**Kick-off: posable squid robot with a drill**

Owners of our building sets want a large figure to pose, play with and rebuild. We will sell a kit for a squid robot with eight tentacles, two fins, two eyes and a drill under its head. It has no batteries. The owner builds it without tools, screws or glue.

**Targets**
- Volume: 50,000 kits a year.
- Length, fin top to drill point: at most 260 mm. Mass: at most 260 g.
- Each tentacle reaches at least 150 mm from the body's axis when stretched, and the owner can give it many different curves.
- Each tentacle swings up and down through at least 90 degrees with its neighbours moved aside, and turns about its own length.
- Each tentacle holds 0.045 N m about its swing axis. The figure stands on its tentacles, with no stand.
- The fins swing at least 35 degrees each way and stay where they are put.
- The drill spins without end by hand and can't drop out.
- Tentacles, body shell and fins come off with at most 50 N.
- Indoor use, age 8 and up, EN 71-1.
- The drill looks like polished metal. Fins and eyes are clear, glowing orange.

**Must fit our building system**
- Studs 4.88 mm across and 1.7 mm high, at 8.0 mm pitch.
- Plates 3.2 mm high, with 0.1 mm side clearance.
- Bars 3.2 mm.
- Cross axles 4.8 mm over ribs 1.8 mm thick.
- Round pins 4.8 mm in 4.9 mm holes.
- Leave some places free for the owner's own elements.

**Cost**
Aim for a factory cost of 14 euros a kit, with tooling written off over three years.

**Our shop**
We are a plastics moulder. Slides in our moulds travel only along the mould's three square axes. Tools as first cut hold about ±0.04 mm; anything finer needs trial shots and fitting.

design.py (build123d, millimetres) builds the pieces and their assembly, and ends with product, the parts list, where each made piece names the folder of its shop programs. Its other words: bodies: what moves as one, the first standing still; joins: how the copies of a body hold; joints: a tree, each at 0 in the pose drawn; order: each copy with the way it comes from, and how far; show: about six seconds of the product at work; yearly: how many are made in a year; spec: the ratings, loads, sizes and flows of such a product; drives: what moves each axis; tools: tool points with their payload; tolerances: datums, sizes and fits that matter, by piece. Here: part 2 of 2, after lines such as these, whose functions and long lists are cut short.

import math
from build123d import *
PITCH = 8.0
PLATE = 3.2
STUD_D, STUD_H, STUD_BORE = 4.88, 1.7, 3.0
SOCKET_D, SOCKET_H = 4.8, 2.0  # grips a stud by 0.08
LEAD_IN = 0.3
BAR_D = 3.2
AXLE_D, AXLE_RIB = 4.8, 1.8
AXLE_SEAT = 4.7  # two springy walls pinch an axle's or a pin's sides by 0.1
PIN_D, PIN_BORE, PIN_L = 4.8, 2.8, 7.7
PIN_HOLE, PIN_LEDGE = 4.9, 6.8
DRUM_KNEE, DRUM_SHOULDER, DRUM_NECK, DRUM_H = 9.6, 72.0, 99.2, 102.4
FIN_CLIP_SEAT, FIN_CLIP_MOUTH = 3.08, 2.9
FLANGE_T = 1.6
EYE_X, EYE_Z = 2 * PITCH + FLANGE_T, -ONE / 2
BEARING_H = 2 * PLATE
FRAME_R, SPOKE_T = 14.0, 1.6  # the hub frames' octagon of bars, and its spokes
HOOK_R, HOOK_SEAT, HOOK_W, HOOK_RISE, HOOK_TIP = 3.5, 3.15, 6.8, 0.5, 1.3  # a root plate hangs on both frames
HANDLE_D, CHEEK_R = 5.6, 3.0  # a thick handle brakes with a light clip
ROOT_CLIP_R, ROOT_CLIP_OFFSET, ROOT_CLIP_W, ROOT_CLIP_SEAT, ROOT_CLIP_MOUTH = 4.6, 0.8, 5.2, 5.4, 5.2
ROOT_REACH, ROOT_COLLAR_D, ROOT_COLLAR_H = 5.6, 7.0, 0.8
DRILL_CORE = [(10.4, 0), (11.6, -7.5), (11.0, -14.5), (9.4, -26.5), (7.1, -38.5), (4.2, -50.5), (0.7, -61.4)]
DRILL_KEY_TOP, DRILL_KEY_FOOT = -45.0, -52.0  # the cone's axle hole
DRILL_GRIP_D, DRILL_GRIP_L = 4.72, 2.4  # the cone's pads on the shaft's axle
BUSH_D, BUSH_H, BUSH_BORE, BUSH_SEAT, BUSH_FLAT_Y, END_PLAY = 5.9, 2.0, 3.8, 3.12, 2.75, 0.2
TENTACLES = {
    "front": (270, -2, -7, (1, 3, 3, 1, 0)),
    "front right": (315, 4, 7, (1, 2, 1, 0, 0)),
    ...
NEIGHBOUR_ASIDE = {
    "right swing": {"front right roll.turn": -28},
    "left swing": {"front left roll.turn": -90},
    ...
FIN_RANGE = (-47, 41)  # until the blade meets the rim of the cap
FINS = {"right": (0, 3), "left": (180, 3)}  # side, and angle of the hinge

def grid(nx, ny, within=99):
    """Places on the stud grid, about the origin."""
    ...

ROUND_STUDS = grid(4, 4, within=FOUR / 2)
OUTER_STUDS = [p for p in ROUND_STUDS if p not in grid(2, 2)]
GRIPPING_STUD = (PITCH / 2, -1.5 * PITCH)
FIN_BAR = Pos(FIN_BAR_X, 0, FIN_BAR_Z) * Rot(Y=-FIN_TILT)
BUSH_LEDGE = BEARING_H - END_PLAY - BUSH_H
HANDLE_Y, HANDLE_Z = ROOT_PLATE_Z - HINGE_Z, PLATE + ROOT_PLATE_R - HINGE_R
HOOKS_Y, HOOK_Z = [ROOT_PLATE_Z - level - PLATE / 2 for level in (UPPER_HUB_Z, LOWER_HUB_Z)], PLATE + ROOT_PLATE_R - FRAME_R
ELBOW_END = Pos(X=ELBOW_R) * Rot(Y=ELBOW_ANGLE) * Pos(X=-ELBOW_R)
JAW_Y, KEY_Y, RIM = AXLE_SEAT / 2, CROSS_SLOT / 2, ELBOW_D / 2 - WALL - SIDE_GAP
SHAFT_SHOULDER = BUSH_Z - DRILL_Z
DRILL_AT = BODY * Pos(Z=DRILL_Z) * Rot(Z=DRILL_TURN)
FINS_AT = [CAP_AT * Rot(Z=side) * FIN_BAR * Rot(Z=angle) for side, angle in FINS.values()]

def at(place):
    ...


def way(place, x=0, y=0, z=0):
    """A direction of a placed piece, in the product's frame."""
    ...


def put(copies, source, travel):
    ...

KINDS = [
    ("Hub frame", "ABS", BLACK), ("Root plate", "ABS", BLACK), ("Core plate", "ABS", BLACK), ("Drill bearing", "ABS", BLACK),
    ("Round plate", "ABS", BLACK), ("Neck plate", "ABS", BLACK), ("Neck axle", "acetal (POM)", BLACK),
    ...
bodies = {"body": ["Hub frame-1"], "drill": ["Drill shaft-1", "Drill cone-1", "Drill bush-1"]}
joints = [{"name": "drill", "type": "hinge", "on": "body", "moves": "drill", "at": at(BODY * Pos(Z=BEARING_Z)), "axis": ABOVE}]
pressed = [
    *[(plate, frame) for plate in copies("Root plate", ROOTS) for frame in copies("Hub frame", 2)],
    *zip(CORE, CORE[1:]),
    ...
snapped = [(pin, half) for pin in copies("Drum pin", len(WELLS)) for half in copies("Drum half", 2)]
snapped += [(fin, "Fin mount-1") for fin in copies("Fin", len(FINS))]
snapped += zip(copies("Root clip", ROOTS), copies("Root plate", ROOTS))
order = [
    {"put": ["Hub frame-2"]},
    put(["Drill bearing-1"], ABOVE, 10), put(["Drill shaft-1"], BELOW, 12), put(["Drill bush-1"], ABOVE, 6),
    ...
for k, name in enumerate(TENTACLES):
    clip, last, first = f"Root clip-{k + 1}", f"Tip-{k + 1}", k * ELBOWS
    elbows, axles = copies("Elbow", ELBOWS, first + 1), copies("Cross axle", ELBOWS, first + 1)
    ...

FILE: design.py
for k, (name, place) in enumerate(zip(FINS, FINS_AT), 1):
    bodies[f"{name} fin"] = [f"Fin-{k}"]
    joints.append({"name": f"{name} fin", "type": "hinge", "on": "body", "moves": f"{name} fin", "at": at(place), "axis": way(place, z=1), "range": FIN_RANGE, "holds_by": [f"Fin-{k}", "Fin mount-1"]})
    order.append(put([f"Fin-{k}"], way(place, x=1), 8))
for joint in joints:
    if joint["name"] in NEIGHBOUR_ASIDE:
        joint["after"] = NEIGHBOUR_ASIDE[joint["name"]]


def stroke(beat, tentacles):
    fins = 0 if beat == len(BEATS) else 40 * (-1) ** beat
    move = {"drill": 360 * beat, "right fin": fins, "left fin": -fins}
    for name, (swing, roll) in tentacles.items():
        move |= {f"{name} swing": swing, f"{name} roll.turn": roll}
    return {"move": move, "seconds": 0.8}


AS_POSED = dict.fromkeys(TENTACLES, (0, 0))
SPREAD = AS_POSED | {"right": (-1, -4)}
BEATS = [
    {"front": (-1.5, 0), "right": (40, -10), "left": (35, -15), "front left": (30, -10)},
    SPREAD,
    {"rear right": (35, 15), "front left": (30, -10)},
    SPREAD,
    {"rear": (15, -20), "front": (20, 10)},
    SPREAD,
    {"rear left": (35, -10), "front right": (16, -8)},
    AS_POSED,
]
show = [stroke(beat, tentacles) for beat, tentacles in enumerate(BEATS, 1)]


def round_faces(places, diameter, z, angle=90):
    """A point on each of a set of upright studs, pads or bores."""
    return [Vector(x, y, z) + Vector(diameter / 2, 0).rotate(Axis.Z, angle) for x, y in places]


# The faces that grip or run, by a point on each. The building system holds them to 0.02, in moulds that are fitted by trial shots
GRIP_BAND = 0.02  # plus or minus: the least grip of a stud is 0.04, of an axle 0.06, of a root clip 0.16
MIDDLE, SQUARE = [(0, 0)], grid(2, 2)
TUBE_SEATS = [Vector(x, y, 1) - Vector(x, y).normalized() * SOCKET_D / 2 for x, y in SQUARE]
NARROW_SEATS = round_faces(grid(1, 2), SOCKET_D, 1, angle=0)
gripping = {
    "Hub frame": [*round_faces(SQUARE, STUD_D, PLATE + 1), *TUBE_SEATS, *round_faces(MIDDLE, PIN_HOLE, 1), *[Vector(FRAME_R + BAR_D / 2, 0, PLATE / 2).rotate(Axis.Z, around) for around, *_ in TENTACLES.values()]],
    "Root plate": [(0, HANDLE_Y, HANDLE_Z + HANDLE_D / 2), *[(0, y - HOOK_SEAT / 2, HOOK_Z) for y in HOOKS_Y]],
    "Core plate": [*round_faces(SQUARE, STUD_D, PLATE + 1), *TUBE_SEATS, *round_faces(MIDDLE, AXLE_SEAT, 1)],
    "Drill bearing": [*round_faces(SQUARE, STUD_D, BEARING_H + 1), *TUBE_SEATS, *round_faces(MIDDLE, PIN_HOLE, BUSH_LEDGE - LEAD_IN)],
    "Round plate": [*round_faces(ROUND_STUDS, STUD_D, PLATE + 1), *TUBE_SEATS],
    "Neck plate": [*round_faces(grid(2, 4), STUD_D, PLATE + 1), *TUBE_SEATS, *round_faces(MIDDLE, AXLE_SEAT, 1)],
    "Neck axle": round_faces(MIDDLE, AXLE_D, -PLATE) + round_faces(MIDDLE, AXLE_D, PLATE),
    "Eye bracket": [*NARROW_SEATS, *[(PITCH / 2 + FLANGE_T + 1, y + STUD_D / 2, PLATE + EYE_Z) for _, y in grid(1, 2)]],
    "Eye plate": [*NARROW_SEATS, *round_faces(MIDDLE, STUD_D, PLATE + 1)],
    "Eye": round_faces(MIDDLE, SOCKET_D, 1),
    "Drum half": [point for z in (1, DRUM_H - 1) for point in round_faces([GRIPPING_STUD], SOCKET_D, z, angle=0)],
    "Cap": round_faces(grid(2, 1), SOCKET_D, -1) + round_faces(OUTER_STUDS, STUD_D, -PLATE - 1),
    "Fin mount": [*[(Rot(Z=side) * FIN_BAR * Pos(X=BAR_D / 2)).position for side, _ in FINS.values()], *round_faces(grid(2, 1), STUD_D, -1)],
    "Fin": round_faces(MIDDLE, FIN_CLIP_SEAT, 0),
    "Root clip": [(0, 0, ROOT_CLIP_SEAT / 2), *round_faces(MIDDLE, PIN_D, ROOT_REACH + 1)],
    "Elbow": round_faces(MIDDLE, AXLE_SEAT, 1),
    "Tip": round_faces(MIDDLE, AXLE_SEAT, PLATE + 1),
    "Cross axle": round_faces(MIDDLE, AXLE_D, 0),
    "Drill shaft": [*round_faces(MIDDLE, AXLE_D, DRILL_KEY_TOP), *round_faces(MIDDLE, PIN_D, SHAFT_SHOULDER - 1), *round_faces(MIDDLE, BAR_D, SHAFT_SHOULDER + 1)],
    "Drill bush": round_faces(MIDDLE, BUSH_SEAT, 1),
    "Drill cone": round_faces(MIDDLE, DRILL_GRIP_D, DRILL_KEY_FOOT + 1),
}
tolerances = {name: {"features": [{"at": [round(v, 3) for v in point], "size": [-GRIP_BAND, GRIP_BAND]} for point in points]} for name, points in gripping.items()}
tolerances["Elbow"]["features"] += [{"at": at(ELBOW_END * Pos(0, y, -PLATE)), "place": GRIP_BAND / 2} for y in (JAW_Y, -JAW_Y)]  # the far hole's two flat walls

product = {
    "name": "Posable toy robot figure",
    "yearly": 50000,
    "pieces": {name: {"folder": name.lower().replace(" ", "_"), "material": material, "finish": finish} for name, material, finish in KINDS},
    "bodies": bodies,
    "joins": [[*pair, "press"] for pair in pressed] + [[*pair, "snap"] for pair in snapped],
    "joints": joints,
    "order": order,
    "drives": [],  # it has none: a hand sets every axis
    "tools": [{"on": "Drill cone-1", "at": at(DRILL_AT * Pos(Z=DRILL_CORE[-1][1])), "payload_kg": 0}],
    "show": show,
    "tolerances": tolerances,
    "spec": {
        "grams": 215,
        "use": "toy",
        "loads": [{"joint": f"{name} swing", "newton_metres": 0.045} for name in TENTACLES],
    },
}
